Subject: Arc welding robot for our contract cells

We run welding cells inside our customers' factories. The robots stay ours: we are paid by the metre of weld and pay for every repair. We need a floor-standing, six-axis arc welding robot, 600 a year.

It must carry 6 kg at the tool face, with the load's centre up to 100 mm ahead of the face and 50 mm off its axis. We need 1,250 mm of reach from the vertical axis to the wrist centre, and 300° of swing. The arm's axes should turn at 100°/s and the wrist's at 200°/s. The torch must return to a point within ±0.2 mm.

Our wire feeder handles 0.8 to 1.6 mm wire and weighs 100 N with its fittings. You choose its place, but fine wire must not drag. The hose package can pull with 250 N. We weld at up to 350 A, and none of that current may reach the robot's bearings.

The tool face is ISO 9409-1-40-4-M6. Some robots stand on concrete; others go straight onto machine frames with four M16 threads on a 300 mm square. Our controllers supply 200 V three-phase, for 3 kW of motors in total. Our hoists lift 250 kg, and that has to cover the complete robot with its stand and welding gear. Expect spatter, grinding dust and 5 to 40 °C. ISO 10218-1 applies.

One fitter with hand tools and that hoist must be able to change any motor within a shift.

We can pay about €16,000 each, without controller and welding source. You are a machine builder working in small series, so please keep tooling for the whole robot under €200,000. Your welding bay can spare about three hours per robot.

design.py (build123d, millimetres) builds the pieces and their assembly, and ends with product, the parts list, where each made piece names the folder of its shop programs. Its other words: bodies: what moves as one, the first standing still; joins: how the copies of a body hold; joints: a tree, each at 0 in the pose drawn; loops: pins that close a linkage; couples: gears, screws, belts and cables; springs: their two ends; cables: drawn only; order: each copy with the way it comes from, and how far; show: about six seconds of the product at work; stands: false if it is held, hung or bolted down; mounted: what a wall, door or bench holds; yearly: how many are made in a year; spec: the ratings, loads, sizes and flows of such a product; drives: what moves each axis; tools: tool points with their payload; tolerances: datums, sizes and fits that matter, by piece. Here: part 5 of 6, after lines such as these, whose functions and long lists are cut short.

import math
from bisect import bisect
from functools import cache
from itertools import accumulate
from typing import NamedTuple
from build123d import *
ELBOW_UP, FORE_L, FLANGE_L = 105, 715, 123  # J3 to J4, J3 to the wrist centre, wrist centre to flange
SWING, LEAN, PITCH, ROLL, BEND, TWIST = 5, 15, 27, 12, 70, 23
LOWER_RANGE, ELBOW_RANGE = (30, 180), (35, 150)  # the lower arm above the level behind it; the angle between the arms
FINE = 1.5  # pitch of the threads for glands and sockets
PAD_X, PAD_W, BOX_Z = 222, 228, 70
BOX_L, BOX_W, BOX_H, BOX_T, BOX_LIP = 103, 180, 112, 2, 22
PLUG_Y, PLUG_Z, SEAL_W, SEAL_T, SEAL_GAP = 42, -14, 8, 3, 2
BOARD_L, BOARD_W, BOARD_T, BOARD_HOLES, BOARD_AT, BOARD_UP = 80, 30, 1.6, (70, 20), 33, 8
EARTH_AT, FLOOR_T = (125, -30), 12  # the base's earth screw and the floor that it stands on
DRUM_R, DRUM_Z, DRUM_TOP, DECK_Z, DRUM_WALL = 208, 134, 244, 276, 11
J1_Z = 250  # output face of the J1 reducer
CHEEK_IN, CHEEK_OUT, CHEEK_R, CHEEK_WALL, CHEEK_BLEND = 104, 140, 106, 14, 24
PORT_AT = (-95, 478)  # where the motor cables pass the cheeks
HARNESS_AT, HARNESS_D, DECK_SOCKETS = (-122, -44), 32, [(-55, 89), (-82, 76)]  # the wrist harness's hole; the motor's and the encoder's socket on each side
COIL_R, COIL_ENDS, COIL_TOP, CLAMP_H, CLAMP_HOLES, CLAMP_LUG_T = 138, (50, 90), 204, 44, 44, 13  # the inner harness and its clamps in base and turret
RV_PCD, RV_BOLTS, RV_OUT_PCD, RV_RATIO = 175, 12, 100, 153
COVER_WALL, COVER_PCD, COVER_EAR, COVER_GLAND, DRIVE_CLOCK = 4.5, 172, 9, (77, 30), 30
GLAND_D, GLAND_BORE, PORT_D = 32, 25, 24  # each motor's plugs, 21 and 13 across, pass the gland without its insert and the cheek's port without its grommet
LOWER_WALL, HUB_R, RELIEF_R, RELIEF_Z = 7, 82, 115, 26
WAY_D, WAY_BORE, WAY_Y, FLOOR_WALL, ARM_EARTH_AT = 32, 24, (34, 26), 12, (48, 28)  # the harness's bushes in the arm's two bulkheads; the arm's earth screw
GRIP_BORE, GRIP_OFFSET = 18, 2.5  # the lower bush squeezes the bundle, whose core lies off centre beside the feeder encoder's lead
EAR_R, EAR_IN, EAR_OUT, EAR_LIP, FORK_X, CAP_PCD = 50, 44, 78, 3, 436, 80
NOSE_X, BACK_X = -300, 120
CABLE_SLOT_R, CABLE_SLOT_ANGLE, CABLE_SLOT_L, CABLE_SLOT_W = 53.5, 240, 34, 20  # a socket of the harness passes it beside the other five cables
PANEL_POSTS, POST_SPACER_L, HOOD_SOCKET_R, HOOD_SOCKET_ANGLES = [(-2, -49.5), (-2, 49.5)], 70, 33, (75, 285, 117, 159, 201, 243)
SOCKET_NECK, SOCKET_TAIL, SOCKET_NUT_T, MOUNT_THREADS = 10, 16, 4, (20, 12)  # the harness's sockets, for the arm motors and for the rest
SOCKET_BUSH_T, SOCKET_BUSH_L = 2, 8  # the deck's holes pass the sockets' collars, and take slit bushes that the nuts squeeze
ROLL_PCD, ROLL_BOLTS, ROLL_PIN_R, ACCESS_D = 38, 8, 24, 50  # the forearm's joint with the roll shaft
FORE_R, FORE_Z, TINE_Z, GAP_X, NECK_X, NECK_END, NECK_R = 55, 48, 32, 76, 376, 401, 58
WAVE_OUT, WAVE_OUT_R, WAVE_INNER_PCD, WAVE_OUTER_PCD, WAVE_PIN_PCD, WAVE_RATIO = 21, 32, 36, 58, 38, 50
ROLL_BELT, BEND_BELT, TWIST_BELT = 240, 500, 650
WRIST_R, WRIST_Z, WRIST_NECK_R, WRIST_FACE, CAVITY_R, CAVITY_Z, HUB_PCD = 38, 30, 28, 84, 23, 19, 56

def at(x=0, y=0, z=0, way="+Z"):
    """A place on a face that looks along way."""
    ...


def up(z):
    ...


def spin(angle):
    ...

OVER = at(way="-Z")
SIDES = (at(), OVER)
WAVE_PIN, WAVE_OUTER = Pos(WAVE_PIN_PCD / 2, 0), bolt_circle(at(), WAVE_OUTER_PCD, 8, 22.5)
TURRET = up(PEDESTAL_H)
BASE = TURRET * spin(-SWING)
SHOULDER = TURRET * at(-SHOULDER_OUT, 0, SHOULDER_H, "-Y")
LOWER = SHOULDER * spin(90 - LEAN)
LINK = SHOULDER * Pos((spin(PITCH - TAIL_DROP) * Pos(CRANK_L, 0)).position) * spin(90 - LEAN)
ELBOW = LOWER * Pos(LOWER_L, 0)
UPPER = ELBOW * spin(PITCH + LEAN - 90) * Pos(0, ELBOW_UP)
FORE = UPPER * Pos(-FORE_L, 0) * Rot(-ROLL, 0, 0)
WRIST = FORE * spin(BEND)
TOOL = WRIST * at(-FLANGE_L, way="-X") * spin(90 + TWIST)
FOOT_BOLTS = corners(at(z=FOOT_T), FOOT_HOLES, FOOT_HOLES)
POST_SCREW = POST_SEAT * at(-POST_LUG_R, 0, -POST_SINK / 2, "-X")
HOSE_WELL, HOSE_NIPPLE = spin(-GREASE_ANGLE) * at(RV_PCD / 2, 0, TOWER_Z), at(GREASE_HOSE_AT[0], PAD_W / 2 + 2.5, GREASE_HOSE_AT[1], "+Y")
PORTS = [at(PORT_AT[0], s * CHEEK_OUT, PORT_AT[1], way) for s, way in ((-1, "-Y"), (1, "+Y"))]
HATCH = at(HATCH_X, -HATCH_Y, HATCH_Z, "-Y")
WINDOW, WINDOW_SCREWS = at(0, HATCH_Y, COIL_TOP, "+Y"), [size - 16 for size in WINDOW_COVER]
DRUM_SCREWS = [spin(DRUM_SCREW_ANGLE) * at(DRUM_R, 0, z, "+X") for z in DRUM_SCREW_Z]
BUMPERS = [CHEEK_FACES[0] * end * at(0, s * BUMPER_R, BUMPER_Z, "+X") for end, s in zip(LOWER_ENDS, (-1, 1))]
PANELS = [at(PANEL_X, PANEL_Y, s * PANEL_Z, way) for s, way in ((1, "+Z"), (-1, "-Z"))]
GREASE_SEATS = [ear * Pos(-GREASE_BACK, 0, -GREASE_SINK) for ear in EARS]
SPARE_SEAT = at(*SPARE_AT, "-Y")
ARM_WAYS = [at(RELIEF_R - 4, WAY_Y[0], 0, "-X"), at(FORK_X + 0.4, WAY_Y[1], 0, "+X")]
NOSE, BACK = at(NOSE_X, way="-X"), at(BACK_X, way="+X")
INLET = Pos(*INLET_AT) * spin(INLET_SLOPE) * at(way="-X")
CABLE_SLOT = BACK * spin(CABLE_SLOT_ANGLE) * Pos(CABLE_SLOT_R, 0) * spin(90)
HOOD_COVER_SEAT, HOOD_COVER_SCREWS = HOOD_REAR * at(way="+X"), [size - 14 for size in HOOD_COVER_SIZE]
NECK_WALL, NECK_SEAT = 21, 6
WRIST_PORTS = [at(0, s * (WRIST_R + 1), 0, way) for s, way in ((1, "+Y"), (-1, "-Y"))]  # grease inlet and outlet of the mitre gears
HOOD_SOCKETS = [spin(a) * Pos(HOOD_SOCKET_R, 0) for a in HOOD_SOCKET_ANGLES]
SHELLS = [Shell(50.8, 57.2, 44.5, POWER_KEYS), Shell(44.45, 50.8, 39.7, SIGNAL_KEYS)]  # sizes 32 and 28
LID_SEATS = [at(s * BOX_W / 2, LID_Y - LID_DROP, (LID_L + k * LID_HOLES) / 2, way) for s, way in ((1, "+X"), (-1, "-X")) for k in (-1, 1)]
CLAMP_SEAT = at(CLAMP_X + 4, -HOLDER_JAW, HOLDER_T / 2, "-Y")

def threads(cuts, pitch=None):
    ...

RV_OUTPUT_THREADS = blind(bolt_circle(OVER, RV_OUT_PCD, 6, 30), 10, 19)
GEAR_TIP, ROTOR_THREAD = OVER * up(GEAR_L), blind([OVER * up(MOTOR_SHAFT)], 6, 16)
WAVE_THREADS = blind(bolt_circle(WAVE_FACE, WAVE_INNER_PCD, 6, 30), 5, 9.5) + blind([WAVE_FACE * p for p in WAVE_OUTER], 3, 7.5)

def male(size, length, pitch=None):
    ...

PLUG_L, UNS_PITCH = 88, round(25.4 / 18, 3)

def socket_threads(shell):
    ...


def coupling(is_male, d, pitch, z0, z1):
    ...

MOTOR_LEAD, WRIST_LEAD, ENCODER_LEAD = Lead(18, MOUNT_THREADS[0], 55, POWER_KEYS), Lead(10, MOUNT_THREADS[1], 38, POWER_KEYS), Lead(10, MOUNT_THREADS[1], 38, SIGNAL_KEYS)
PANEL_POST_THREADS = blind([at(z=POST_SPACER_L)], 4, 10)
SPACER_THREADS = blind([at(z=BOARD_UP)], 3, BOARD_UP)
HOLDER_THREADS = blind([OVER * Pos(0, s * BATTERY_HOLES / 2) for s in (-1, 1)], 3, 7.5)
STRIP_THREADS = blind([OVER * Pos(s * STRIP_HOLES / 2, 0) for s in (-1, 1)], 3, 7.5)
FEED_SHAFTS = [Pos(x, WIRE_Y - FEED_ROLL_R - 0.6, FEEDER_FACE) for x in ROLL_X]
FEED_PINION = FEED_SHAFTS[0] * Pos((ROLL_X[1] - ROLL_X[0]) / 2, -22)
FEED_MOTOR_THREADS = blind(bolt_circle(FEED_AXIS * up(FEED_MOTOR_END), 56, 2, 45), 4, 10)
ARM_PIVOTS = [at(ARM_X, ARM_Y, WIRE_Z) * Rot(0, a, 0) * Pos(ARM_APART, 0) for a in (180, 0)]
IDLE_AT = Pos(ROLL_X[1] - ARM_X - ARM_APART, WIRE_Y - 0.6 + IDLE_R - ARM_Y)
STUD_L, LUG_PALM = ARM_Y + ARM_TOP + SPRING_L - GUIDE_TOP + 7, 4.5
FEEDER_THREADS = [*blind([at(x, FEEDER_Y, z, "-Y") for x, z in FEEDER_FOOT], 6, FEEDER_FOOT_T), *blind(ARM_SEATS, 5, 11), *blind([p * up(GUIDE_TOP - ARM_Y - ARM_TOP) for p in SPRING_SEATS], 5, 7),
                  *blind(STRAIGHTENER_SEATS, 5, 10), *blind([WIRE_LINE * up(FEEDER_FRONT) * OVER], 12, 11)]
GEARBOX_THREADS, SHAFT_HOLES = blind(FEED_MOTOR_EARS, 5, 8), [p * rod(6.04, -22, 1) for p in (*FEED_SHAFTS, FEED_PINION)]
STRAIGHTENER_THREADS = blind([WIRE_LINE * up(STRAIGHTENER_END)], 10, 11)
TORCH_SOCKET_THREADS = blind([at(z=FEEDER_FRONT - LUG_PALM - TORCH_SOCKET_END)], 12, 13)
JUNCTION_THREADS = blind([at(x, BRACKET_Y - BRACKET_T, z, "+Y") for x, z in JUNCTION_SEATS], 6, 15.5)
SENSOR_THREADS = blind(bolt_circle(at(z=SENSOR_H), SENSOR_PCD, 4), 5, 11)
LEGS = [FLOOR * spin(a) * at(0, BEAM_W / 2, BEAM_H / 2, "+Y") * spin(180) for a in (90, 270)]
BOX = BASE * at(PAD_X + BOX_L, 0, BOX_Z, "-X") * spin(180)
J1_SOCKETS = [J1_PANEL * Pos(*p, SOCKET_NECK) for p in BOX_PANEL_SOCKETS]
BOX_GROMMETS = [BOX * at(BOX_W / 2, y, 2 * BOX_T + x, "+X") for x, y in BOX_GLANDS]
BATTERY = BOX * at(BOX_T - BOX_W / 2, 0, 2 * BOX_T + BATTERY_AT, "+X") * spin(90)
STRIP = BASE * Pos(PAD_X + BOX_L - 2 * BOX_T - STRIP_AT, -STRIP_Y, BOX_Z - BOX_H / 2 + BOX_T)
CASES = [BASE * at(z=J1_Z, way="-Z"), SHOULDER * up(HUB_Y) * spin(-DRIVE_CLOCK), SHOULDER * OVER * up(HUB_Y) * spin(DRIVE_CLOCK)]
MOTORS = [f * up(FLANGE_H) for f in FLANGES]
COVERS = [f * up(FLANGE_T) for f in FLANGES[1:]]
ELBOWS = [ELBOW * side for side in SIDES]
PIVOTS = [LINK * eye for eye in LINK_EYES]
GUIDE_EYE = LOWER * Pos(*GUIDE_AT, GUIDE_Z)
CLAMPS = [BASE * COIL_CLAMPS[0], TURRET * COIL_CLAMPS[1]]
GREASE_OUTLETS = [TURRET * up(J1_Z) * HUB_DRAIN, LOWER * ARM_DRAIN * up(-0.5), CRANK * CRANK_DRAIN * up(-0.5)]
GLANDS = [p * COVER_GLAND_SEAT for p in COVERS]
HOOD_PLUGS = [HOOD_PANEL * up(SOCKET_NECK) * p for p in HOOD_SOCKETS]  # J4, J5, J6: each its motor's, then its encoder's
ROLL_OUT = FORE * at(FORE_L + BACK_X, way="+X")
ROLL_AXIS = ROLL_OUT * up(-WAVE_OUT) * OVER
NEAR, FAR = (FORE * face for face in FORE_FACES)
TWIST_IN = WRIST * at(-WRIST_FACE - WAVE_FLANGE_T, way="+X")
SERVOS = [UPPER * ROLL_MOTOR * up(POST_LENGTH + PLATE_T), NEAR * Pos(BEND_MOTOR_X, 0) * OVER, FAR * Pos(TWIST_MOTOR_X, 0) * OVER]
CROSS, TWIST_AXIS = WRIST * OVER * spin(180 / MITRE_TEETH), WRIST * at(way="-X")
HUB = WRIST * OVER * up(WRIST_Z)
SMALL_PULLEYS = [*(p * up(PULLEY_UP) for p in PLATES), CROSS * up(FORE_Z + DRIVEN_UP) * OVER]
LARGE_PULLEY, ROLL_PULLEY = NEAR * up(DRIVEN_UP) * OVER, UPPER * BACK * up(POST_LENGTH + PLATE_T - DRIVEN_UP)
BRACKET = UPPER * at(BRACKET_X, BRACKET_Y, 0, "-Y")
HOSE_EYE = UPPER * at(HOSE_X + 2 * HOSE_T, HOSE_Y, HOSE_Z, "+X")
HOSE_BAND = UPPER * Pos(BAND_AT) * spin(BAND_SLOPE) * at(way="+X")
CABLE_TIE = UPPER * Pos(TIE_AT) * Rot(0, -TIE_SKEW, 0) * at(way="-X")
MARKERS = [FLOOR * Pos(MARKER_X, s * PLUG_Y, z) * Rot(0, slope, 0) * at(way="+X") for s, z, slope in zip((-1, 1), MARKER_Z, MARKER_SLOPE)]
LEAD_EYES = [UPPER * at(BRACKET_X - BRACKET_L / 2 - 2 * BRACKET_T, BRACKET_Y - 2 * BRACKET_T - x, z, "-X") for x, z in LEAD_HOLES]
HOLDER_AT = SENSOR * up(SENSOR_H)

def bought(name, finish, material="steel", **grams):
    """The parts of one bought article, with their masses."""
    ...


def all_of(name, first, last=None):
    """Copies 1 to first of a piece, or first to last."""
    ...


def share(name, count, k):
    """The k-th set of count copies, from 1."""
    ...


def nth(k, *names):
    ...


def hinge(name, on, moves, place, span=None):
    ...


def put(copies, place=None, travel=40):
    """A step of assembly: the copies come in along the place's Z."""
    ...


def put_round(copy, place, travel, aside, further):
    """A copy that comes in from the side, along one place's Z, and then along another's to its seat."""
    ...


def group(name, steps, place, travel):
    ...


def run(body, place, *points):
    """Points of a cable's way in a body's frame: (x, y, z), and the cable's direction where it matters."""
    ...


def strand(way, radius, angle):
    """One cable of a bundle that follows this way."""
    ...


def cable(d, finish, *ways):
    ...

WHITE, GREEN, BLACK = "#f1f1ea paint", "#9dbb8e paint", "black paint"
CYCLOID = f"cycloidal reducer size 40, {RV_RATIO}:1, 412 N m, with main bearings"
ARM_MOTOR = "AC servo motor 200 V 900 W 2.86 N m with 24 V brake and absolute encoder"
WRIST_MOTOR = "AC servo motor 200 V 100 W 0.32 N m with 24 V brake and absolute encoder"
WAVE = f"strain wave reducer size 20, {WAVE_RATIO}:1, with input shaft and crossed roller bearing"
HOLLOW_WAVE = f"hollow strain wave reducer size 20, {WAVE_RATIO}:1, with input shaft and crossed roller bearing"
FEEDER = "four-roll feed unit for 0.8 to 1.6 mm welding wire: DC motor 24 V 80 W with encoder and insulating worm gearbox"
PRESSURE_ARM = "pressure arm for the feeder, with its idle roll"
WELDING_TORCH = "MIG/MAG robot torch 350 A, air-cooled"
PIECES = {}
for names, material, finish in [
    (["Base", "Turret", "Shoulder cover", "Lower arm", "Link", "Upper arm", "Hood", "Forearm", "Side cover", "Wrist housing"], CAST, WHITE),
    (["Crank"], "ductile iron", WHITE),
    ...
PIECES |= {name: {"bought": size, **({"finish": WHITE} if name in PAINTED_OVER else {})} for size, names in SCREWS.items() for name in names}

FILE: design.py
for article in [
    bought(CYCLOID, "blackened steel", Cycloid_case=3400, Cycloid_output=5700, Cycloid_input_gear=200),
    bought(ARM_MOTOR, BLACK, Arm_motor_stator=2900, Arm_motor_brake=750), bought(ARM_MOTOR, "steel", Arm_motor_rotor=850), bought(ARM_MOTOR, "#b02a22 plastic", "PA6-GF30", Arm_motor_encoder=200),
    bought(WRIST_MOTOR, BLACK, Wrist_motor_stator=520, Wrist_motor_brake=220), bought(WRIST_MOTOR, "steel", Wrist_motor_rotor=140), bought(WRIST_MOTOR, "#b02a22 plastic", "PA6-GF30", Wrist_motor_encoder=60),
    bought(WAVE, "blackened steel", Wrist_reducer_case=340, Wrist_flexspline=240, Wrist_wave_generator=110),
    bought(HOLLOW_WAVE, "blackened steel", Roll_reducer_case=330, Roll_flexspline=240, Roll_wave_generator=160),
    bought("tapered roller bearing 32007 35x62x18", "steel", Elbow_bearing_cone=75, Elbow_bearing_cup=150),
    bought("ball bearing 6912-2RS 60x85x13", "steel", Roll_bearing_inner=70, Roll_bearing_outer=125),
    bought("ball bearing 6906-2RS 30x47x9", "steel", Hub_bearing_inner=17, Hub_bearing_outer=30),
    bought("sealed full complement roller bearing SL04 5004 PP 20x42x30, static rating 49 kN", "steel", Link_bearing_inner=65, Link_bearing_outer=135),
    # Both rings of the fast wrist bearings are pressed, so they have wider clearances; their seals shut the mitre gears' grease room
    bought("ball bearing 698-2RS C4 8x19x6", "steel", Cross_bearing_inner=2, Cross_bearing_outer=5),
    bought("ball bearing 6201-2RS C3 12x32x10", "steel", Twist_bearing_inner=9, Twist_bearing_outer=28),
    bought("lip seal 30x42x7", "black rubber", "rubber NBR", Input_seal=8), bought("lip seal 42x62x7", "black rubber", "rubber NBR", Elbow_seal=20),
    bought("lip seal 60x75x8", "black rubber", "rubber NBR", Roll_seal=20), bought("O-ring 156x2", "black rubber", "rubber NBR", **{"Reducer_O-ring": 2}),
    bought(f"timing belt HTD {ROLL_BELT}-5M-9", "black rubber", "rubber CR", Roll_belt=9), bought(f"timing belt HTD {BEND_BELT}-5M-9", "black rubber", "rubber CR", Bend_belt=18),
    bought(f"timing belt HTD {TWIST_BELT}-5M-9", "black rubber", "rubber CR", Twist_belt=23),
    bought("hardened mitre gear, module 1.25, 20 teeth, bore 8, with pin hole", "blackened steel", Mitre_gear=32), bought("shim ring DIN 988 8x14x1", "steel", Gear_shim=1),
    bought("bearing shim ring 28x32x0.5", "steel", Twist_shim=0.7), bought("profile damper 40x35, 82 J in 16 mm, for an M8 screw", "black rubber", "TPE", Arm_stop=30),
    bought("hardened diamond locating pin 8x20, shank m6, head f7", "steel", Output_dowel=6), bought("hardened diamond locating pin 4x10, shank m6, head f7", "steel", Output_pin=0.7),
    bought("parallel key DIN 6885 A 3x3x8", "steel", Cross_key=0.5), bought("blanking plug 50", "black rubber", "rubber EPDM", Access_plug=12),
    bought("eye bolt DIN 580 M10", WHITE, Eye_bolt=110), bought("grease nipple DIN 71412 M8", "blackened steel", Grease_nipple=6),
    bought("grease nipple M10 with swivelling push-in end for 6 mm hose", "brass", "brass", Hose_nipple=14), bought("push-in connector M8 for 6 mm hose", "brass", "brass", Hose_connector=10),
    bought("cable gland M32x1.5, bore 25", "#3d4428 plastic", "PA6", Cable_gland=25), bought("slit two-hole gland insert 25, for 10 and 3.5", "black rubber", "rubber NBR", Gland_insert=8),
    bought("rubber buffer sleeve 23.5x36x56", "black rubber", "rubber NBR", Stop_buffer=40),
    bought("polyurethane buffer 50x30 with M10 stud, 150 J", "black rubber", "TPU", Shoulder_buffer=110), bought("felt strip 8x6, self-adhesive", "grey felt", "felt", Felt_seal=20),
    bought("foam sealing tape 8x3, self-adhesive", "black foam", "foam", Box_seal=1), bought("two-piece cable clamp for 32 mm", "black plastic", "PP", Harness_clamp=45),
    bought("strain relief grommet 20x11.5", "black rubber", "rubber EPDM", Box_grommet=2), bought("grommet 32x28", "black rubber", "rubber EPDM", Hose_grommet=3),
    bought("cable tie 8 wide", "#c4d0dc plastic", "PA6", Cable_tie=2), bought("cable marker band 28x14", "#d8e0b8 plastic", "PA6", Cable_marker=2),
    bought("hose band 28x24", "white plastic", "PA6", Hose_band=8), bought("grommet 12x8", "black rubber", "rubber EPDM", Lead_grommet=1), bought("blanking plug 40", "#2c4a26 rubber", "rubber EPDM", Port_plug=8),
    *(bought(f"MIL-DTL-5015 {kind}, {insert}", "#566130 paint", "aluminium", **{f"{use} {kind.split()[1]}": grams})
      for use, insert in (("Power", "shell 32, 250 V, 10 poles of 23 A and 20 of 13 A"), ("Signal", "shell 28, 37 poles, keying W")) for kind, grams in (("flange socket", 120), ("cable plug", 230))),
    *(bought(f"round keyed {kind}, {poles}", "black plastic", "PA6-GF30", **{f"{use} {kind}": grams}) for kind in ("socket", "plug")
      for use, poles, grams in (("Motor", "250 V, 4 poles of 20 A and 2 of 5 A", 35), ("Wrist motor", "250 V, 6 poles of 4 A", 9), ("Encoder", "8 poles, screened", 9))),
    bought("serrated ring terminal M4, 2.5 mm2", "brass", "brass", Earth_lug=1), bought("shim ring DIN 988 50x62x0.5", "steel", Elbow_shim=4),
    bought("slit grommet 24x15", "black rubber", "rubber EPDM", Cheek_grommet=6), bought("slit cable bush 32x24", "black rubber", "rubber EPDM", Deck_bush=8),
    bought("slit strain relief bush 32x18", "black rubber", "rubber EPDM", Arm_bush=11), bought("slit strain relief bush 24x14", "black rubber", "rubber EPDM", Inlet_bush=8),
    bought("slit snap bush 32x24 with trumpet mouths", "black plastic", "PA6", Slide_bush=8),
    *(article for name, size, grams in zip(("Large", "Small"), MOUNT_THREADS, (6, 2)) for article in (
        bought(f"lock nut M{size}x{FINE}", "brass", "brass", **{f"{name} socket nut": grams}),
        bought(f"slit lipped bush {size + 2 * SOCKET_BUSH_T}x{size}", "black rubber", "rubber EPDM", **{f"{name} socket bush": grams / 3}))),
    bought("slit oval cable bush 34x20", "black rubber", "rubber EPDM", Harness_bush=3), bought("slit strain relief grommet 28x24", "black rubber", "rubber EPDM", Guide_grommet=3),
    bought("hexagon spacer M4x70, male and female", "aluminium", "aluminium", Panel_post=9),
    bought("hexagon spacer M3x8", "brass", "brass", Board_spacer=1), bought("battery holder 3 x AA, parallel, with diodes and lead", "black plastic", "PP", Battery_holder=20),
    bought("terminal strip, 12 poles, 60 V 10 A", "grey plastic", "PA6", Terminal_strip=35), bought("lithium primary cell AA 3.6 V 2.4 Ah", "#6a4fa3 plastic", Lithium_cell=18),
    bought(FEEDER, "#8f9a78 paint", "aluminium", Feeder_body=900), bought(FEEDER, "#8f9a78 plastic", "PA6-GF30", Feeder_gearbox=800), bought(FEEDER, "steel", Feed_roll=130, Feed_pinion=35),
    bought(PRESSURE_ARM, "#1d2420 paint", Pressure_arms=75), bought(PRESSURE_ARM, "steel", Idle_roll=42), bought("shoulder screw ISO 7379 6x16, M5", "blackened steel", Pressure_arm_screw=8),
    bought("knurled knob 18 with stud M5", "black plastic", Pressure_knob=12), bought("cable lug DIN 46235 12-70", "copper", "copper", Cable_lug=55),
    bought(FEEDER, "#6f858c paint", Feeder_motor=1700), bought(FEEDER, "#dfe2e4 paint", "aluminium", Feeder_encoder=350),
    bought("three-roll straightener", "#56604a paint", Wire_straightener=420), bought("conduit quick coupling M10", "brass", "brass", Wire_inlet=80),
    bought("torch adapter M12, 350 A", "brass", "brass", Torch_socket=130), bought("torch cable plug with bend relief, 350 A", "#6d8ca3 rubber", "brass", Torch_cable_sleeve=400),
    bought("hose package connector, 350 A, with gas and control contacts", "black plastic", "PA6-GF30", Hose_junction=220),
    bought("gas solenoid valve 24 V 5 W", "#a9b7c6 paint", "brass", Gas_valve=110),
    bought("torch shock sensor, normally closed, 24 V", "#aeb6c6 paint", "aluminium", Shock_sensor=750),
    bought(WELDING_TORCH, "#34385a plastic", "brass", Torch=650), bought(WELDING_TORCH, "copper", "copper", Gas_nozzle=90),
]:
    PIECES |= article
LEADS = {"Motor": MOTOR_LEAD, "Wrist motor": WRIST_LEAD, "Encoder": ENCODER_LEAD}
for name, listed in {
    "Cycloid output": threads(RV_OUTPUT_THREADS), "Arm motor rotor": threads(ROTOR_THREAD), "Wrist flexspline": threads(WAVE_THREADS), "Roll flexspline": threads(WAVE_THREADS),
    **{f"{use} socket": threads(socket_threads(shell)) + coupling(True, shell.thread, UNS_PITCH, 8, 22) for use, shell in zip(("Power", "Signal"), SHELLS)},
    **{f"{use} plug": coupling(False, shell.thread, UNS_PITCH, 8, 22) for use, shell in zip(("Power", "Signal"), SHELLS)},
    **{f"{use} socket": coupling(True, lead.mount, FINE, -SOCKET_NECK, 3) + coupling(True, lead.barrel, 1, 6, 14) for use, lead in LEADS.items()},
    **{f"{name} socket nut": coupling(False, size, FINE, 0, SOCKET_NUT_T) for name, size in zip(("Large", "Small"), MOUNT_THREADS)},
    **{f"{use} plug": coupling(False, lead.barrel, 1, 6, 14) for use, lead in LEADS.items()},
    "Panel post": male(4, 6) + threads(PANEL_POST_THREADS), "Shoulder buffer": male(10, 12), "Hose nipple": male(10, 8), "Hose connector": male(8, 6),
    "Board spacer": threads(SPACER_THREADS), "Battery holder": threads(HOLDER_THREADS), "Feeder body": threads(FEEDER_THREADS),
    "Feeder gearbox": threads(GEARBOX_THREADS), "Pressure arm screw": male(5, 9.5), "Pressure knob": male(5, STUD_L),
    "Shock sensor": threads(SENSOR_THREADS), "Eye bolt": male(10, 17), "Grease nipple": male(8, 6), "Cable gland": male(GLAND_D, 8, FINE), "Hose junction": threads(JUNCTION_THREADS), "Terminal strip": threads(STRIP_THREADS),
    "Wire straightener": threads(STRAIGHTENER_THREADS), "Wire inlet": male(10, 10), "Torch socket": male(12, 10 + LUG_PALM) + threads(TORCH_SOCKET_THREADS), "Torch cable sleeve": male(12, 12),
    "Feeder motor": threads(FEED_MOTOR_THREADS),
}.items():
    PIECES[name]["threads"] = listed

ARM_MOTOR_FIXED = ("Arm motor stator", "Arm motor brake", "Arm motor encoder")
WRIST_MOTOR_FIXED = ("Wrist motor stator", "Wrist motor brake", "Wrist motor encoder")
WRIST_WAVE = ("Wrist reducer case", "Wrist flexspline", "Wrist wave generator")
HOOD_SOCKET_COPIES, HOOD_PLUG_COPIES = ([*all_of(f"Wrist motor {kind}", 3), *all_of(f"Encoder {kind}", 4, 6)] for kind in ("socket", "plug"))
FEEDER_FIXED = nth(1, "Feeder pad", "Feeder body", "Feeder gearbox", "Cable lug", "Feeder motor", "Feeder encoder", "Wire straightener", "Wire inlet", "Torch socket", "Torch cable sleeve", "Hose junction")


def shoulder_drive(k):
    """What stands still of the J2 (k = 2) or J3 (k = 3) drive."""
    return [*nth(k, "Cycloid case", "Reducer O-ring", "Motor flange", "Input seal", *ARM_MOTOR_FIXED), *share("Motor bolt", 4, k), *share("Reducer bolt", RV_BOLTS, k),
            *nth(k - 1, "Shoulder cover", "Cable gland", "Gland insert", "Large socket bush", "Small socket bush"), *share("Cover screw", 4, k - 1), f"Grease nipple-{k + 1}",
            *nth(k, "Motor socket", "Motor plug", "Encoder socket", "Encoder plug", "Large socket nut", "Small socket nut")]


def link_pivot(k):
    return nth(k, "Link pin", "Link bolt", "Link bearing inner", "Link spacer", "Link pin screw")


def wrist_motor(k):
    return [*nth(k, *WRIST_MOTOR_FIXED, "Motor plate"), *share("Wrist motor screw", 4, k)]


BODIES = {
    "base": ["Base-1"],
    "turret": [*nth(1, "Turret", "Turret hub", "Cycloid output", "Deck cap", "Hatch cover", "Window cover", "Stop dog"), *all_of("Deck bolt", 12), *all_of("Turret bolt", 6), *all_of("Deck screw", 3), *all_of("Hatch screw", 4),
               *all_of("Dog bolt", 2), *all_of("Dog pin", 2), *all_of("Eye bolt", 3), "Output dowel-1", "Deck bush-1", *all_of("Cheek grommet", 2), *all_of("Shoulder buffer", 2),
               "Harness clamp-2", *share("Harness clamp screw", 2, 2), *all_of("Window screw", 4), "Grease plug-1", *all_of("Blanking screw", 3, 11), *nth(1, "Drum washer", "Drum screw"), *shoulder_drive(2), *shoulder_drive(3)],
    "lower arm": [*nth(1, "Lower arm", "Harness guide", "Guide grommet", "Arm bush", "Slide bush", "Arm earth screw"), "Earth lug-3", *all_of("Guide screw", 2),
                  *all_of("Arm stop", 2), *all_of("Arm stop screw", 2), "Blanking screw-2", "Grease plug-2",
                  "Cycloid output-2", *share("Output bolt", 6, 1), "Output dowel-2", *all_of("Arm panel", 2), *all_of("Panel screw", 12),
                  *all_of("Grease nipple", 2), *all_of("Elbow shim", 2), *(c for k in (1, 2) for c in nth(k, "Elbow seal", "Elbow bearing cup", "Elbow cap")), *all_of("Elbow cap screw", 8)],
    "crank": ["Crank-1", "Grease plug-3", "Cycloid output-3", *share("Output bolt", 6, 2), "Output dowel-3", *link_pivot(1)],
    "link": ["Link-1", *all_of("Link bearing outer", 2), *all_of("Link cap", 2), *all_of("Link cap screw", 6)],
    "upper arm": [*nth(1, "Upper arm", "Elbow pin", "Port plug", "Hood", "Hood cover", "Cable tie", "Roll reducer case", "Bearing retainer", "Roll seal", "Roll belt", "Feeder bracket", "Hose holder", "Hose grommet", "Hose band", "Insulator", "Gas valve"),
                  "Blanking screw-1", "Harness bush-1", "Inlet bush-1", *link_pivot(2), "Elbow spacer-1", *all_of("Elbow bearing cone", 2), *all_of("Hood screw", 4), *all_of("Hood cover screw", 4), *share("Wave reducer screw", 6, 1),
                  *all_of("Roll bearing outer", 2), *all_of("Retainer screw", 6), *wrist_motor(1), *all_of("Motor post", 4), *all_of("Motor post screw", 4), *all_of("Feeder mount", 2),
                  *all_of("Mount washer", 4), *all_of("Mount bolt", 4), *all_of("Bracket screw", 4), *(c for k in (1, 2) for c in nth(k, "Junction screw", "Pressure arm screw", "Pressure spring", "Pressure knob", "Feeder motor screw", "Encoder screw", "Straightener screw")),
                  "Socket panel-1", *all_of("Panel post", 2), *all_of("Socket panel screw", 2), *HOOD_SOCKET_COPIES, *HOOD_PLUG_COPIES, *all_of("Small socket nut", 4, 9),
                  *all_of("Lead grommet", 4), *all_of("Insulator screw", 2), *all_of("Valve screw", 2), *all_of("Feeder washer", 4), *all_of("Feeder screw", 4), *all_of("Pad screw", 4), *FEEDER_FIXED],
    "forearm": [*nth(1, "Forearm", "Roll flexspline", "Roll shaft", "Forearm pin", "Clamp ring", "Access plug", "Bend belt", "Twist belt", "Wrist reducer case", "Bearing cap", "Hub bearing outer"),
                "Output pin-1", *all_of("Roll flange screw", 8), *all_of("Roll bearing inner", 2), *all_of("Forearm bolt", ROLL_BOLTS), *all_of("Side cover", 2), *all_of("Side cover screw", 16),
                *wrist_motor(2), *wrist_motor(3), *all_of("Motor plate screw", 8), *share("Wave reducer screw", 6, 2), *all_of("Bearing cap screw", 6)],
    "wrist": [*nth(1, "Wrist housing", "Wrist flexspline", "Wrist hub", "Hub shim", "Hub bearing inner", "Twist bearing outer", "Twist sleeve"), "Wrist reducer case-2", *all_of("Wrist screw", 6), *all_of("Hub screw", 4),
              *all_of("Cross bearing outer", 2), *share("Wave reducer screw", 6, 3), "Output pin-2", *all_of("Grease plug", 4, 5), *all_of("Twist shim", 2)],
    "flange": [*nth(1, "Tool flange", "Insulating flange", "Flange pin", "Shock sensor", "Torch holder", "Torch", "Gas nozzle"), "Wrist flexspline-2", "Output pin-3", *all_of("Tool flange screw", 8),
               *all_of("Insulating flange washer", 4), *all_of("Insulating flange screw", 4), *all_of("Sensor screw", 4), *all_of("Torch holder screw", 5)],
    **{f"J{k} rotor": nth(k, "Arm motor rotor", "Cycloid input gear", "Gear bolt") for k in (1, 2, 3)},
    **{f"J{k + 3} rotor": nth(k, "Wrist motor rotor", "Small pulley", "Pulley set screw") for k in (1, 2, 3)},
    "J4 input": ["Roll wave generator-1", "Roll pulley-1", "Pulley set screw-6"],
    "J5 input": ["Wrist wave generator-1", "Large pulley-1", "Pulley set screw-5"],
    "J6 cross shaft": [*nth(1, "Cross shaft", "Mitre gear", "Gear pin", "Cross key"), *share("Gear shim", 2, 1), *all_of("Cross bearing inner", 2), *nth(4, "Small pulley", "Pulley set screw")],
    "J6 input": ["Twist shaft-1", "Twist bearing inner-1", *nth(2, "Mitre gear", "Gear pin", "Wrist wave generator"), *all_of("Gear shim", 3, 5)],
    "feed pinion": ["Feed pinion-1"],
    **{f"{body} {k}": nth(k, piece) for k in (1, 2) for body, piece in (("feed roll", "Feed roll"), ("pressure arm", "Pressure arms"), ("idle roll", "Idle roll"))},
}

JOINS = [
    # MAG welds
    *([name, "Pedestal beam-1", "weld"] for name in ("Pedestal leg-1", "Pedestal leg-2", "Pedestal plate-1", "Pedestal block-1")),
    *([f"Pedestal leg-{k}", "Pedestal plate-1", "weld"] for k in (1, 2)),
    *([sleeve, name, "weld"] for sleeve, name in zip(all_of("Anchor sleeve", 4), ["Pedestal beam-1"] * 2 + all_of("Pedestal leg", 2))),
    *([a, b, "press"] for a, b in [
        ("Stop buffer-1", "Stop post-1"), ("Port plug-1", "Upper arm-1"), ("Access plug-1", "Forearm-1"), ("Elbow pin-1", "Upper arm-1"), ("Roll seal-1", "Bearing retainer-1"),
        ("Flange pin-1", "Insulating flange-1"), ("Hub bearing inner-1", "Wrist hub-1"), ("Hub bearing outer-1", "Bearing cap-1"),
        ("Twist bearing inner-1", "Twist shaft-1"), ("Twist bearing outer-1", "Wrist housing-1"), ("Forearm pin-1", "Roll shaft-1"), ("Cross key-1", "Cross shaft-1"),
        ("Gear pin-1", "Cross shaft-1"), ("Gear pin-2", "Twist shaft-1"),
        *zip(all_of("Output pin", 3), nth(1, "Roll shaft", "Wrist housing", "Tool flange")),
        *(nth(k, "Input seal", "Motor flange") for k in (1, 2, 3)), *(nth(k, "Output dowel", "Cycloid output") for k in (1, 2, 3)),
        ("Deck bush-1", "Turret-1"), ("Arm bush-1", "Lower arm-1"), ("Inlet bush-1", "Upper arm-1"), ("Harness bush-1", "Upper arm-1"),
        *(nth(k, "Gland insert", "Cable gland") for k in (1, 2)), *((nut, "Connector box-1") for nut in [*all_of("Lid nut", 4), "Earth nut-1"]),
        *((f"{ring}-{k}", seat) for k in (1, 2) for ring, seat in [
            ("Elbow seal", "Lower arm-1"), ("Elbow bearing cup", "Lower arm-1"), ("Elbow bearing cone", "Elbow pin-1"), ("Roll bearing inner", "Roll shaft-1"),
            ("Roll bearing outer", "Upper arm-1"), ("Cross bearing inner", "Cross shaft-1"), ("Cross bearing outer", "Wrist hub-1")]),
        ("Link pin-1", "Crank-1"), ("Link pin-2", "Upper arm-1"),
        *((f"{piece}-{k}", seat) for k in (1, 2) for piece, seat in [("Link bearing outer", "Link-1"), ("Foot pin", "Pedestal plate-1"), ("Dog pin", "Turret-1"),
                                                                         ("Large socket bush", "Turret-1"), ("Small socket bush", "Turret-1")])]),
    *([a, b, "glue"] for a, b in [("Felt seal-1", "Base-1"), ("Box seal-1", "Base-1"), ("Box seal-2", "Base-1"), ("Box seal-3", "Box lid-1")]),
    ["Torch-1", "Torch holder-1", "clamp"],
    ["Slide bush-1", "Lower arm-1", "snap"],
    *([cell, "Battery holder-1", "snap"] for cell in all_of("Lithium cell", 3)),
]

ELBOW_ANGLE = 90 - LEAN - PITCH
JOINTS = [
    hinge("J1", "base", "turret", TURRET * up(J1_Z), [-170 - SWING, 170 - SWING]),
    hinge("J2", "turret", "lower arm", SHOULDER, [end - 90 + LEAN for end in LOWER_RANGE]),
    hinge("J3", "lower arm", "upper arm", ELBOW * OVER, [end - ELBOW_ANGLE for end in ELBOW_RANGE]),
    hinge("crank", "turret", "crank", SHOULDER * OVER),
    hinge("link", "crank", "link", PIVOTS[0]),
    hinge("J4", "upper arm", "forearm", UPPER * at(NOSE_X, way="+X"), [ROLL - 180, ROLL + 180]),
    hinge("J5", "forearm", "wrist", FORE, [-115 - BEND, 115 - BEND]),
    hinge("J6", "wrist", "flange", TOOL, [-360, 360]),
    *(hinge(f"J{k + 1} rotor", on, f"J{k + 1} rotor", place) for k, (on, place) in enumerate(zip(("base", "turret", "turret", "upper arm", "forearm", "forearm"), MOTORS + SERVOS))),
    hinge("J4 input", "upper arm", "J4 input", UPPER * BACK),
    hinge("J5 input", "forearm", "J5 input", NEAR),
    hinge("J6 cross shaft", "wrist", "J6 cross shaft", HUB),
    hinge("J6 input", "wrist", "J6 input", TWIST_AXIS * up(WRIST_FACE)),
    hinge("wire feed", "upper arm", "feed pinion", UPPER * FEED_PINION * OVER),
    *(hinge(f"feed roll {k}", "upper arm", f"feed roll {k}", UPPER * p) for k, p in enumerate(FEED_SHAFTS, 1)),
    *({**hinge(f"pressure arm {k}", "upper arm", f"pressure arm {k}", UPPER * p, [0, 4]), "holds_by": "load"} for k, p in enumerate(ARM_PIVOTS, 1)),  # the wire lifts it
    *(hinge(f"idle roll {k}", f"pressure arm {k}", f"idle roll {k}", UPPER * p * IDLE_AT) for k, p in enumerate(ARM_PIVOTS, 1)),
]

COUPLES = [
    *({"follows": f"J{k} rotor", "drive": joint, "ratio": sign * RV_RATIO, "between": nth(k, "Cycloid input gear", "Cycloid output"), "unit": True}
      for k, joint, sign in ((1, "J1", -1), (2, "J2", 1), (3, "crank", 1))),
    {"follows": "J4 input", "drive": "J4", "ratio": -WAVE_RATIO, "between": ["Roll wave generator-1", "Roll flexspline-1"], "unit": True},
    *({"follows": f"J{k + 4} input", "drive": f"J{k + 4}", "ratio": -WAVE_RATIO, "between": nth(k, "Wrist wave generator", "Wrist flexspline"), "unit": True} for k in (1, 2)),
    {"follows": "J6 cross shaft", "drive": "J6 input", "ratio": -1, "between": ["Mitre gear-1", "Mitre gear-2"]},
    *({"follows": f"feed roll {k}", "drive": "wire feed", "ratio": 0.5, "between": [f"Feed roll-{k}", "Feed pinion-1"], "unit": True} for k in (1, 2)),
    *({"follows": f"idle roll {k}", "drive": f"feed roll {k}", "between": nth(k, "Idle roll", "Feed roll"), "friction": True} for k in (1, 2)),
    {"follows": "J4 rotor", "drive": "J4 input", "between": ["Small pulley-1", "Roll pulley-1"], "belt": "Roll belt-1"},
    {"follows": "J5 rotor", "drive": "J5 input", "between": ["Small pulley-2", "Large pulley-1"], "belt": "Bend belt-1"},
    {"follows": "J6 rotor", "drive": "J6 cross shaft", "between": ["Small pulley-3", "Small pulley-4"], "belt": "Twist belt-1"},
]

# Arm: 2.86 N m x 153 x 0.8; the reducer limits the peak. Wrist: 0.32 N m x 80 or 50 x 0.72.
DRIVES = [
    *({"joint": f"J{k}", "by": nth(k, "Arm motor stator", "Arm motor rotor"), "rated": 350, "peak": 1000, "speed": speed, "brake": True, **extra}
      for k, speed, extra in ((1, 150, {}), (2, 160, {}), (3, 170, {"with": "J2"}))),
    *({"joint": f"J{k + 3}", "by": nth(k, "Wrist motor stator", "Wrist motor rotor"), "rated": rated, "peak": peak, "speed": speed, "brake": True, **extra}
      for k, rated, peak, speed, extra in ((1, 18, 50, 340, {}), (2, 18, 50, 340, {}), (3, 11, 33, 520, {"with": "J5"}))),
    {"joint": "wire feed", "by": ["Feeder motor-1", "Feed pinion-1"], "rated": 1.5, "peak": 3, "speed": 1800},
]


def bearing(k, name):
    return nth(k, f"{name} bearing inner", f"{name} bearing outer")


def arm_motor_steps(k):
    """The motor on its flange, with the seal and the reducer's input gear."""
    motor = MOTORS[k - 1]
    return [put(f"Motor flange-{k}"), put(f"Input seal-{k}", motor * OVER), put(nth(k, *ARM_MOTOR_FIXED, "Arm motor rotor"), motor, 60), put(share("Motor bolt", 4, k), motor, 130),
            put(f"Cycloid input gear-{k}", motor * OVER, 60), put(f"Gear bolt-{k}", motor * OVER)]


def cycloid_steps(k):
    return [put(nth(k, "Cycloid case", "Cycloid output")), put(f"Output dowel-{k}", CASES[k - 1] * OVER)]


def shoulder_steps(k):
    case, gland = CASES[k - 1], GLANDS[k - 2]
    return [*group(f"J{k} reducer", cycloid_steps(k), case, 120), put(f"Reducer O-ring-{k}", case, 60), put(share("Output bolt", 6, k - 1), case, 100), *group(f"J{k} motor", arm_motor_steps(k), case, 70),
            put(share("Reducer bolt", RV_BOLTS, k), case, 80), put(f"Shoulder cover-{k - 1}", case, 140), put(share("Cover screw", 4, k - 1), case), put(f"Cable gland-{k - 1}", gland),
            put(f"Gland insert-{k - 1}", gland, 20), put(f"Grease nipple-{k + 1}", case), put(nth(k, "Motor plug", "Encoder plug"), BASE, 20)]


def wrist_motor_steps(k, travel):
    motor, pulley_at = SERVOS[k - 1], SMALL_PULLEYS[k - 1]
    return group(f"J{k + 3} motor", [put(f"Motor plate-{k}"), put(nth(k, *WRIST_MOTOR_FIXED, "Wrist motor rotor"), motor), put(share("Wrist motor screw", 4, k), motor, 100),
                                     put(f"Small pulley-{k}", pulley_at), put(f"Pulley set screw-{k}", pulley_at * at(way="+Y"))], motor if k == 1 else pulley_at, travel)


def pivot_steps(k):
    return [put(f"Link spacer-{k}", LINK), put(f"Link pin screw-{k}", LINK), put(f"Link cap-{k}", LINK), put(share("Link cap screw", 3, k), LINK)]


# The endless belts are slipped over their pulleys and tensioned by sliding the motor plates in their slots; they stand here as wound
# The foot bolts go in last, from the side under the rim, as they do at installation; until then the base is clamped down
SIDEWAYS, ACROSS, TOP, REAR = at(way="+X"), at(way="+Y"), UPPER * at(way="+Y"), UPPER * at(way="+X")
ORDER = [
    put("Pedestal beam-1"), *(put(f"Pedestal leg-{k + 1}", p) for k, p in enumerate(LEGS)), put(all_of("Anchor sleeve", 4), BASE, 100), put("Pedestal plate-1", BASE), put("Pedestal block-1", BASE),
    put(all_of("Foot pin", 2), BASE), put("Base-1", BASE), put("Earth lug-1", BASE, 170), put("Base earth screw-1", BASE, 180),
    put("Harness clamp-1", BASE, 170), put(share("Harness clamp screw", 2, 1), BASE, 180), {"put": ["Felt seal-1"], "in_place": "wound"}, put(all_of("Box seal", 2), BOX * OVER),
    *group("J1 drive", [*arm_motor_steps(1), put("Hose connector-1", BASE * OVER), put("Reducer O-ring-1", BASE), *group("J1 reducer", cycloid_steps(1), BASE, 70)], BASE, 170), put(share("Reducer bolt", RV_BOLTS, 1), BASE, 100),
    put("Hose nipple-1", BASE * HOSE_NIPPLE, 15), put("Stop post-1", BASE, 80), put("Stop buffer-1", BASE, 70), put("Stop post screw-1", BASE * POST_SCREW),

    *group("box", [put("Connector box-1"), *(put(share("Lid nut", 2, k), BOX * LID_SEATS[2 * k - 1] * OVER, 15) for k in (1, 2)), put("Earth nut-1", BASE * OVER),
                   put("Earth lug-2", BASE, 120), put("Box earth screw-1", BASE, 120), put(nth(1, "Power socket", "Signal socket"), BOX, 130), put(all_of("Socket screw", 8), BOX * OVER), put(all_of("Box grommet", 2), BOX_GROMMETS[0]),
                   put(all_of("Board spacer", 4), BOX, 110), put(all_of("Board screw", 4), BOX * OVER), put("Battery board-1", BOX, 110), put(all_of("Board screw", 5, 8), BOX, 110),
                   *group("battery", [put("Battery holder-1"), put(all_of("Lithium cell", 3), BATTERY)], BOX, 100), put(all_of("Battery holder screw", 2), BATTERY * OVER),
                   put("Terminal strip-1", BOX, 100), put(all_of("Strip screw", 2), STRIP * OVER),
                   *group("J1 panel", [put("Box panel-1"), put(all_of("Panel post", 3, 4), BOX * OVER), put(nth(1, "Motor socket", "Encoder socket"), BOX * OVER),
                                       put(nth(1, "Large socket nut", "Small socket nut"), BOX)], BOX, 110),
                   put(all_of("Box panel screw", 2), BOX * OVER), put(nth(1, "Motor plug", "Encoder plug"), BOX)], BOX * OVER, 50),
    put(all_of("Box screw", 4), BOX * OVER, 120),
    *group("lid", [put("Box lid-1"), put("Box seal-3", BASE * OVER)], BASE, 22),
    *(put(share("Lid screw", 2, k), BOX * LID_SEATS[2 * k - 1]) for k in (1, 2)), put(nth(1, "Power plug", "Signal plug"), BOX * OVER),
    *group("turret", [put("Turret-1"), put("Deck bush-1", BASE), *(put(f"Cheek grommet-{k}", TURRET * p) for k, p in enumerate(PORTS, 1)), put("Turret hub-1", BASE, 50), put(all_of("Deck bolt", 12), BASE, 40),
                      put([*all_of("Large socket bush", 2), *all_of("Small socket bush", 2)], BASE, 20), put([*all_of("Motor socket", 2, 3), *all_of("Encoder socket", 2, 3)], BASE * OVER, 40),
                      put([*all_of("Large socket nut", 2, 3), *all_of("Small socket nut", 2, 3)], BASE, 20),
                      *(put(f"Shoulder buffer-{k}", TURRET * p, 20) for k, p in enumerate(BUMPERS, 1)), put(["Blanking screw-3", "Drum washer-1"], TURRET * DRUM_SCREWS[0]),
                      put("Drum screw-1", TURRET * DRUM_SCREWS[0]), *(put(all_of("Blanking screw", k, k + 3), TURRET * p) for k, p in zip((4, 8), PORTS))], BASE, 140),
    put(all_of("Turret bolt", 6), BASE, 50), put("Grease plug-1", BASE), put("Deck cap-1", BASE, 20), put(all_of("Deck screw", 3), BASE, 20),
    put("Harness clamp-2", CLAMPS[1], 110), put(share("Harness clamp screw", 2, 2), CLAMPS[1], 120), put("Window cover-1", TURRET * WINDOW), put(all_of("Window screw", 4), TURRET * WINDOW),
    put("Hatch cover-1", TURRET * HATCH), put(all_of("Hatch screw", 4), TURRET * HATCH), put(all_of("Dog pin", 2), TURRET * SIDEWAYS), put("Stop dog-1", TURRET * SIDEWAYS),
    put(all_of("Dog bolt", 2), TURRET * SIDEWAYS, 60), put(all_of("Eye bolt", 3), BASE),
    *group("lower arm", [put("Lower arm-1"), put("Harness guide-1", LOWER * OVER, 100), put(all_of("Guide screw", 2), LOWER * OVER, 100), put("Guide grommet-1", LOWER),
                         put("Earth lug-3", LOWER * OVER, 30), put("Arm earth screw-1", LOWER * OVER, 30), put("Grease plug-2", GREASE_OUTLETS[1], 15),
                         put("Arm bush-1", LOWER * ARM_WAYS[0], 30), put("Slide bush-1", LOWER * ARM_WAYS[1], 30),
                         *(put(f"Grease nipple-{k}", LOWER * p) for k, p in enumerate(GREASE_SEATS, 1)),
                         put([*all_of("Arm stop", 2), "Blanking screw-2"], LOWER * SPARE_SEAT, 45), put(all_of("Arm stop screw", 2), LOWER * SPARE_SEAT, 60),
                         *(step for k, p in enumerate(PANELS, 1) for step in (put(f"Arm panel-{k}", LOWER * p), put(share("Panel screw", 6, k), LOWER * p)))], BASE, 220),
    *shoulder_steps(2),
    *group("crank", [put("Crank-1"), put("Grease plug-3", GREASE_OUTLETS[2], 15), put("Link pin-1", LINK, 50), put("Link bolt-1", LINK * OVER)], LOWER * at(way="-Y"), 220), *shoulder_steps(3),
    *group("upper arm", [
        put("Upper arm-1"), put("Port plug-1", UPPER), put("Blanking screw-1", UPPER), put("Harness bush-1", REAR), put("Inlet bush-1", UPPER * INLET, 90), put("Link pin-2", LINK, 70), put("Link bolt-2", LINK * OVER),
        *group("roll drive", [put("Roll shaft-1"), put("Forearm pin-1", ROLL_AXIS), put("Output pin-1", ROLL_OUT), put(nth(1, "Roll reducer case", "Roll flexspline", "Roll wave generator"), ROLL_OUT),
                              *(put_round(f"Roll flange screw-{k}", ROLL_AXIS, 30, ROLL_AXIS * p * SIDEWAYS, 30) for k, p in enumerate(WAVE_OUTER, 1))], ROLL_OUT, 470),
        # A sleeve on both rings draws each roll bearing home against the threads in the shaft's end
        put(share("Wave reducer screw", 6, 1), ROLL_OUT), *(put(bearing(k, "Roll"), ROLL_AXIS, 70) for k in (1, 2)),
        put("Bearing retainer-1", ROLL_AXIS), put("Roll seal-1", ROLL_AXIS), put(all_of("Retainer screw", 6), ROLL_AXIS),
        put("Roll pulley-1", ROLL_OUT), put("Pulley set screw-6", ROLL_PULLEY * ACROSS), put(all_of("Motor post", 4), ROLL_OUT), *wrist_motor_steps(1, 40),
        {"put": ["Roll belt-1"], "in_place": "wound"}, put(all_of("Motor post screw", 4), ROLL_OUT, 110), put(all_of("Panel post", 2), REAR),
        *group("hood panel", [put("Socket panel-1"), put(HOOD_SOCKET_COPIES, REAR * OVER), put(all_of("Small socket nut", 4, 9), REAR)], REAR, 70),
        put(all_of("Socket panel screw", 2), REAR), put(HOOD_PLUG_COPIES, REAR), put("Hood-1", ROLL_OUT, 140), put(all_of("Hood screw", 4), ROLL_OUT),
        put("Hood cover-1", UPPER * HOOD_COVER_SEAT), put(all_of("Hood cover screw", 4), UPPER * HOOD_COVER_SEAT)], LOWER * SIDEWAYS, 130),
    put("Elbow pin-1", ELBOWS[1], 170), put("Elbow spacer-1", ELBOW, 50),
    *(step for k, p in enumerate(ELBOWS, 1) for step in (put(f"Elbow seal-{k}", p, 50), put(nth(k, "Elbow bearing cone", "Elbow bearing cup"), p),
                                                         put(f"Elbow shim-{k}", p), put(f"Elbow cap-{k}", p), put(share("Elbow cap screw", 4, k), p))),
    *group("link", [put("Link-1"), *(put(bearing(k, "Link"), LINK) for k in (1, 2))], LINK, 40), *pivot_steps(1), *pivot_steps(2),
    put("Forearm-1", ROLL_AXIS), put_round("Clamp ring-1", ROLL_AXIS, 80, FORE, 90),
    put(all_of("Forearm bolt", ROLL_BOLTS), ROLL_AXIS, 470), put("Access plug-1", ROLL_AXIS, 150),
    *group("wrist housing", [put("Wrist housing-1"), put("Output pin-2", NEAR), *(put(f"Grease plug-{k}", WRIST * p, 15) for k, p in enumerate(WRIST_PORTS, 4))], TWIST_AXIS, 110),
    put(nth(1, *WRIST_WAVE), NEAR), put(share("Wave reducer screw", 6, 2), NEAR), put(all_of("Wrist screw", 6), FAR, 90),
    put("Twist shim-1", TWIST_AXIS, 70),
    *group("twist shaft", [put("Twist shaft-1"), put(bearing(1, "Twist"), TWIST_IN), *(put(f"Gear shim-{k}", TWIST_IN) for k in (5, 4, 3)), put("Mitre gear-2", TWIST_IN),
                           put("Gear pin-2", TWIST_AXIS * SIDEWAYS)], TWIST_AXIS, 90),
    put("Twist shim-2", TWIST_AXIS, 60), put("Twist sleeve-1", TWIST_AXIS, 60), put(nth(2, *WRIST_WAVE), TWIST_AXIS), put(share("Wave reducer screw", 6, 3), TWIST_AXIS),
    *group("hub", [put("Wrist hub-1"), put(bearing(1, "Cross"), NEAR), put("Cross shaft-1", FAR, 60), put(bearing(2, "Cross"), FAR), put("Gear shim-1", NEAR), put("Mitre gear-1", NEAR),
                   put("Gear pin-1", CROSS * SIDEWAYS), put("Gear shim-2", FAR), put("Cross key-1", CROSS * SIDEWAYS), put("Hub shim-1", NEAR)], FAR, 60), put(all_of("Hub screw", 4), FAR),
    *group("bearing cap", [put("Bearing cap-1"), put(bearing(1, "Hub"), NEAR)], FAR, 40), put(all_of("Bearing cap screw", 6), FAR),
    put("Large pulley-1", NEAR), put("Pulley set screw-5", LARGE_PULLEY * ACROSS), put("Small pulley-4", FAR), put("Pulley set screw-4", SMALL_PULLEYS[3] * ACROSS),
    *(step for k, face, belt in ((1, NEAR, "Bend belt-1"), (2, FAR, "Twist belt-1")) for step in (
        *wrist_motor_steps(k + 1, 110), {"put": [belt], "in_place": "wound"}, put(share("Motor plate screw", 4, k), face))),
    *(step for k, face in ((1, NEAR), (2, FAR)) for step in (put(f"Side cover-{k}", face), put(share("Side cover screw", 8, k), face))),
    *group("tool flange", [put("Tool flange-1"), put("Output pin-3", TOOL * OVER)], TOOL, 40), put(all_of("Tool flange screw", 8), TOOL),
    *group("insulating flange", [put("Insulating flange-1"), put("Flange pin-1", TOOL * OVER, 15)], TOOL, 20), put(all_of("Insulating flange washer", 4), TOOL),
    put(all_of("Insulating flange screw", 4), TOOL), put("Shock sensor-1", TOOL), put(all_of("Sensor screw", 4), TOOL, 90),
    put("Torch holder-1", TOOL), put(all_of("Torch holder screw", 4), TOOL), put(["Torch-1", "Gas nozzle-1"], TOOL, 110), put("Torch holder screw-5", HOLDER_AT * CLAMP_SEAT),
    put(all_of("Feeder mount", 2), TOP), put(all_of("Mount washer", 4), TOP), put(all_of("Mount bolt", 4), TOP, 60),
    *group("bracket", [
        put("Feeder bracket-1"), put(all_of("Lead grommet", 2), LEAD_EYES[0]), put(all_of("Lead grommet", 3, 4), TOP), put("Hose junction-1", BRACKET, 80), put(all_of("Junction screw", 2), TOP),
        put("Insulator-1", TOP), put("Hose holder-1", BRACKET, 80), put(all_of("Insulator screw", 2), BRACKET, 90), put("Hose grommet-1", HOSE_EYE), put("Gas valve-1", TOP), put(all_of("Valve screw", 2), TOP),
        *group("feeder", [put([*nth(1, "Feeder body", "Feeder gearbox", "Feeder motor", "Feeder encoder", "Feed pinion"), *all_of("Feed roll", 2)]),
                          *(put(nth(k, "Pressure arms", "Idle roll"), TOP) for k in (1, 2)), put(all_of("Pressure arm screw", 2), UPPER), put(all_of("Pressure spring", 2), TOP), put(all_of("Pressure knob", 2), TOP, 50),
                          put(all_of("Feeder motor screw", 2), REAR, 270), put(all_of("Encoder screw", 2), REAR, 120), put("Wire straightener-1", UPPER, 50), put(all_of("Straightener screw", 2), REAR, 130), put("Wire inlet-1", REAR),
                          *(put(f"{name}-1", REAR * OVER) for name in ("Cable lug", "Torch socket", "Torch cable sleeve")), put("Feeder pad-1", BRACKET),
                          put(all_of("Feeder washer", 4), BRACKET), put(all_of("Feeder screw", 4), BRACKET)], TOP, 60),
        put(all_of("Pad screw", 4), BRACKET, 90)], TOP, 60),
    *(put(share("Bracket screw", 2, k), UPPER * side) for k, side in enumerate(SIDES, 1)), put("Hose band-1", HOSE_BAND), put("Cable tie-1", CABLE_TIE), put(all_of("Cable marker", 2), MARKERS[0]),
    *(put_round(f"Foot {name}-{k}", BASE, high, BASE * spin(math.degrees(math.atan2(p.position.Y, p.position.X))) * SIDEWAYS, 60) for name, high in (("washer", 10), ("bolt", 52)) for k, p in enumerate(FOOT_BOLTS, 1)),
]

# The inner harness makes three turns round the base's tower, from the base's clamp to the turret's. A spring steel carrier, tied into the bundle,
# keeps the turns apart and off the walls as they open and close with J1, between R120 and R164
SOCKET_BACK, BOARD_PLUGS = PAD_X + BOX_L - BOX_T - 22, PAD_X + BOX_L - BOX_T - BOARD_UP - BOARD_T - 6
COIL_FOOT, COIL_SWEEP, COIL_STEPS = FLOOR_T + CLAMP_H / 2, 3 * 360 + COIL_ENDS[1] + SWING - COIL_ENDS[0], 19


def round_axis(body, place, radius, angle, z, rise=0):
    return run(body, place * spin(angle), (radius, 0, z, 0, 1, rise))


def through_clamp(body, clamp):
    return run(body, clamp, *((0, y, CLAMP_H / 2, 0, 1, 0) for y in (-16, 16)))


def from_socket(side, dy, dz):
    """side: -1 the power socket, 1 the signal socket."""
    start = (SOCKET_BACK, side * PLUG_Y + dy, BOX_Z + PLUG_Z + dz, -1, 0, 0)
    return run("base", BASE, start, (215, -14 + dy, 66 + dz, -1, 0.6, -0.1) if side < 0 else (205, 42 + dy, 44 + dz, -1, 0.1, -0.1))


COIL = [*through_clamp("base", CLAMPS[0]),
        *(p for k in range(1, COIL_STEPS) for p in round_axis("base" if 2 * k < COIL_STEPS else "turret", BASE, COIL_R, COIL_ENDS[0] + COIL_SWEEP * k / COIL_STEPS,
                                                              COIL_FOOT + (COIL_TOP - COIL_FOOT) * k / COIL_STEPS, 0.07)),
        *through_clamp("turret", CLAMPS[1])]
# The wrist harness rises through the deck beside the link's plane. A free loop, which spans J2's whole range, leads to the guide under the lower arm's hub.
DECK_WAY = [*round_axis("turret", TURRET, COIL_R - 4, 130, COIL_TOP), *round_axis("turret", TURRET, COIL_R - 6, 178, COIL_TOP + 2, 0.1),
            *run("turret", TURRET, (*HARNESS_AT, DECK_Z - 24, 0, 0, 1), (*HARNESS_AT, DECK_Z + 6, 0, 0, 1))]
GUIDE_WAY = [*run("turret", TURRET, (-86, -52, 330, 1, -0.2, 0.7), (-50, -60, 374, 0, -0.1, 1), (-92, -66, 408, -1, -0.15, -0.15)),
             *run("lower arm", GUIDE_EYE, (-8, -34, 48, 0.3, 1, 0), (0, 0, 14, 0, 0, -1), (0, 0, -8, 0, 0, -1)), *run("lower arm", LOWER, (-148, 27, -22, 1, 0.1, 0), (-90, 32, 0, 1, 0, 0))]
# Bushes grip the harness at the lower arm's foot and above the elbow pin. A wave between them pays out the 55 mm that the elbow takes as it opens:
# there the harness wears a braided sleeve, and slides in the fork's plastic bush and round the smooth pin
LOWER_WAY = [*GUIDE_WAY, *run("lower arm", LOWER, *((RELIEF_R + x, WAY_Y[0] + GRIP_OFFSET, 0, 1, 0, 0) for x in (-6, 14)), (200, 4, 38, 1, -0.1, 0), (268, 22, 0, 0.6, 0.25, -1),
                              (334, 30, -38, 1, 0, 0), (FORK_X - 20, WAY_Y[1], 0, 1, 0, 0), (FORK_X + 5, WAY_Y[1], 0, 1, 0, 0))]
UPPER_WAY = [*run("upper arm", UPPER * INLET, (0, 0, 4, 0, 0, -1), (0, 0, -22, 0, 0, -1)), *run("upper arm", UPPER, (34, -29, -16, 1, 0, -0.6)),
             *run("upper arm", UPPER * CABLE_SLOT, (0, 0, -18, 0, 0, 1), (0, 0, 6, 0, 0, 1))]
POWER, BRAKE_AND_POWER, ENCODER = (10, "black rubber"), (5, "black rubber"), (3.5, "dark grey rubber")
PLUG_ENDS, EARTH_LEAD = POST_SPACER_L + SOCKET_NECK + WRIST_LEAD.length, (3.5, "#8fb02a rubber")


def into(body, socket):
    return run(body, socket, (0, 0, -SOCKET_TAIL, 0, 0, 1))


def out_of(body, plug, lead):
    return run(body, plug, (0, 0, lead.length, 0, 0, 1))


def deck_cable(k, kind, side, place, socket, *turns, rising=()):
    """To the deck's socket for J2 (k = 2) or J3 (k = 3); turns: radius, angle and height of its way under the deck."""
    way = [p for turn in turns for p in round_axis("turret", TURRET, *turn)]
    return cable(*kind, from_socket(side, 22 * k - 55, 4), strand(COIL, *place), way, run("turret", TURRET, *rising), into("turret", socket))


def shoulder_lead(k, kind, plug, lead, hole, offset, *end):
    """From the deck's plug through the cheek and the cover's gland to the J2 (k = 2) or J3 (k = 3) motor."""
    s, cover, (x, z), high = 2 * k - 5, COVERS[k - 2], PORT_AT, COVER_GLAND[1] + hole[0]
    return cable(*kind, out_of("turret", plug, lead),
                 run("turret", TURRET, (x + offset, s * 86, z - 38, 0, 0, 1), (x + offset, s * 124, z, 0, s, 0), (x + offset, s * (CHEEK_OUT + 2), z, 0, s, 0)),
                 run("turret", cover, (146 + offset, s * 18, high, -0.55, -s * 0.83, 0), (COVER_GLAND[0] + 28, 0, high, -1, 0, 0), (COVER_GLAND[0] - 8, 0, high, -1, 0, 0)), run("turret", MOTORS[k - 1], *end))


def wrist_cable(k):
    """From the base to the k-th socket under the hood: motors and encoders take turns."""
    kind, side, radius = (ENCODER, 1, 5) if k % 2 else (BRAKE_AND_POWER, -1, 3)
    start = from_socket(side, 5 * math.cos(math.radians(60 * k)), 4 + 4 * math.sin(math.radians(60 * k)))
    return cable(*kind, start, strand(COIL + DECK_WAY + LOWER_WAY + UPPER_WAY, radius, 60 * k), across(HOOD_SOCKETS[k].position), into("upper arm", HOOD_PLUGS[k]))


def across(socket):
    """The middle of a cable's way from the upper arm's back wall to a socket that lies far to the side."""
    way = socket - (spin(CABLE_SLOT_ANGLE) * Pos(CABLE_SLOT_R, 0)).position
    middle = socket - way / 2 - Vector(8 * (way.length > 80), 0)  # clear of the leads that enter the J4 shaft
    return run("upper arm", UPPER * BACK, (middle.X, middle.Y, 38, way.X, way.Y, 14)) if way.length > 45 else []


def roll_lead(k, *end):
    """From the k-th plug under the hood through the hollow J4 shaft into the forearm."""
    kind, turn, r = ENCODER if k % 2 else BRAKE_AND_POWER, UPPER * BACK * spin(HOOD_SOCKET_ANGLES[k]), 3.5
    bore = UPPER * BACK * spin(45 + 90 * (k - 1))
    return cable(*kind, out_of("upper arm", HOOD_PLUGS[k], WRIST_LEAD), run("upper arm", turn, (HOOD_SOCKET_R / 2, 0, PLUG_ENDS + 17, -1, 0, 0)), run("upper arm", turn, (-1, 0, PLUG_ENDS, 0, 0, -1)),
                 run("upper arm", bore, (r, 0, POST_SPACER_L + 6, 0, 0, -1), (r, 0, 24, 0, 0, -1)), run("forearm", bore, (r, 0, NECK_END - NECK_WALL - 10 - FORE_L - BACK_X, 0, 0, -1)), run("forearm", FORE, *end))


def to_floor(place, d, *points):
    return run("base", place, *points[:-1], (*points[-1][:2], d / 2, *points[-1][2:], 0))


# Supply rails, all from the controller's cabinet, which holds their breakers and fuses, through the two plugs at the base:
#   200 V three-phase, 15 A: six servo amplifiers; their two contactors are opened by the stop buttons, the gate switch and the shock sensor
#   24 V, 3.2 A: the brakes, one output for each axis, 0.8 A on J1 to J3 and 0.25 A on J4 to J6; they close when it drops
#   5 V, 1.2 A: the six absolute encoders, on the amplifiers' serial inputs
#   protective earth: from the power socket to a screw of its own in the base, in the box and in the lower arm, and by a core of each motor's cable to the link that carries it
# 3.6 V, 0.2 mA: three lithium cells in the connector box, through the battery board's fuse and diode to the encoders' back-up pins in the signal socket
# J1, J2, J3: 20 A amplifiers (5.6 A rated, 17 A for a second); three 23 A poles each of the power socket, whose tenth is the earth;
#   motor (4 x 1.5 mm2) and brake on a 10 mm cable, encoder on a 3.5 mm cable from the signal socket; J1 plugs in under the box's lid, J2 and J3 on the deck
# J4, J5, J6: 5 A amplifiers (0.9 A rated, 2.8 A peak); their nine phases and the five other brakes take 13 A poles, as does J1's brake, with two common returns;
#   motor and brake on a 5 mm cable, encoder on a 3.5 mm cable; all plug in under the hood, and the leads of J5 and J6 run on through the hollow J4 shaft
# From the welding source, through the hose package and its junction:
#   welding current, 36 V, 350 A: junction, 70 mm2 cable, lug, torch adapter, torch cable, contact tip; it returns by the work's own cable.
#     The roll plate and the straightener carry its voltage; the phenolic pad keeps it off the bracket, and the plastic gearbox off motor and encoder.
#     The insulating flange parts torch, holder and shock sensor from the wrist; the sensor's contact is insulated from its case
#   shielding gas: junction, hose, valve, hose, the torch cable's sleeve, nozzle
#   24 V, 5 A: the feeder's motor (speed controller in the source) and the gas valve (its output); the shock sensor's closed contact lies in the stop circuit
# 5 V, 0.1 A: the feeder's encoder, on the blue lead down the arm to the terminal strip; one of the box's two leads takes it on to the source, the other is for the user's signals
# Each motor has flying leads with keyed plugs. The inner harness is made on the bench with all its sockets, and drawn in from the base: the sockets pass
# every hole one by one while its slit bush is out, and the turret's clamp is reached through its window. Its ties and sleeves are left out
CABLES = [
    cable(*POWER, run("base", BASE, (SOCKET_BACK, -PLUG_Y, BOX_Z + PLUG_Z - 13, -1, 0, 0)), into("base", J1_SOCKETS[0])),
    cable(*ENCODER, run("base", BASE, (SOCKET_BACK, PLUG_Y - 12, BOX_Z + PLUG_Z - 10, -1, 0, 0), (278, 6, 38, -0.4, -1, -0.2)), into("base", J1_SOCKETS[1])),
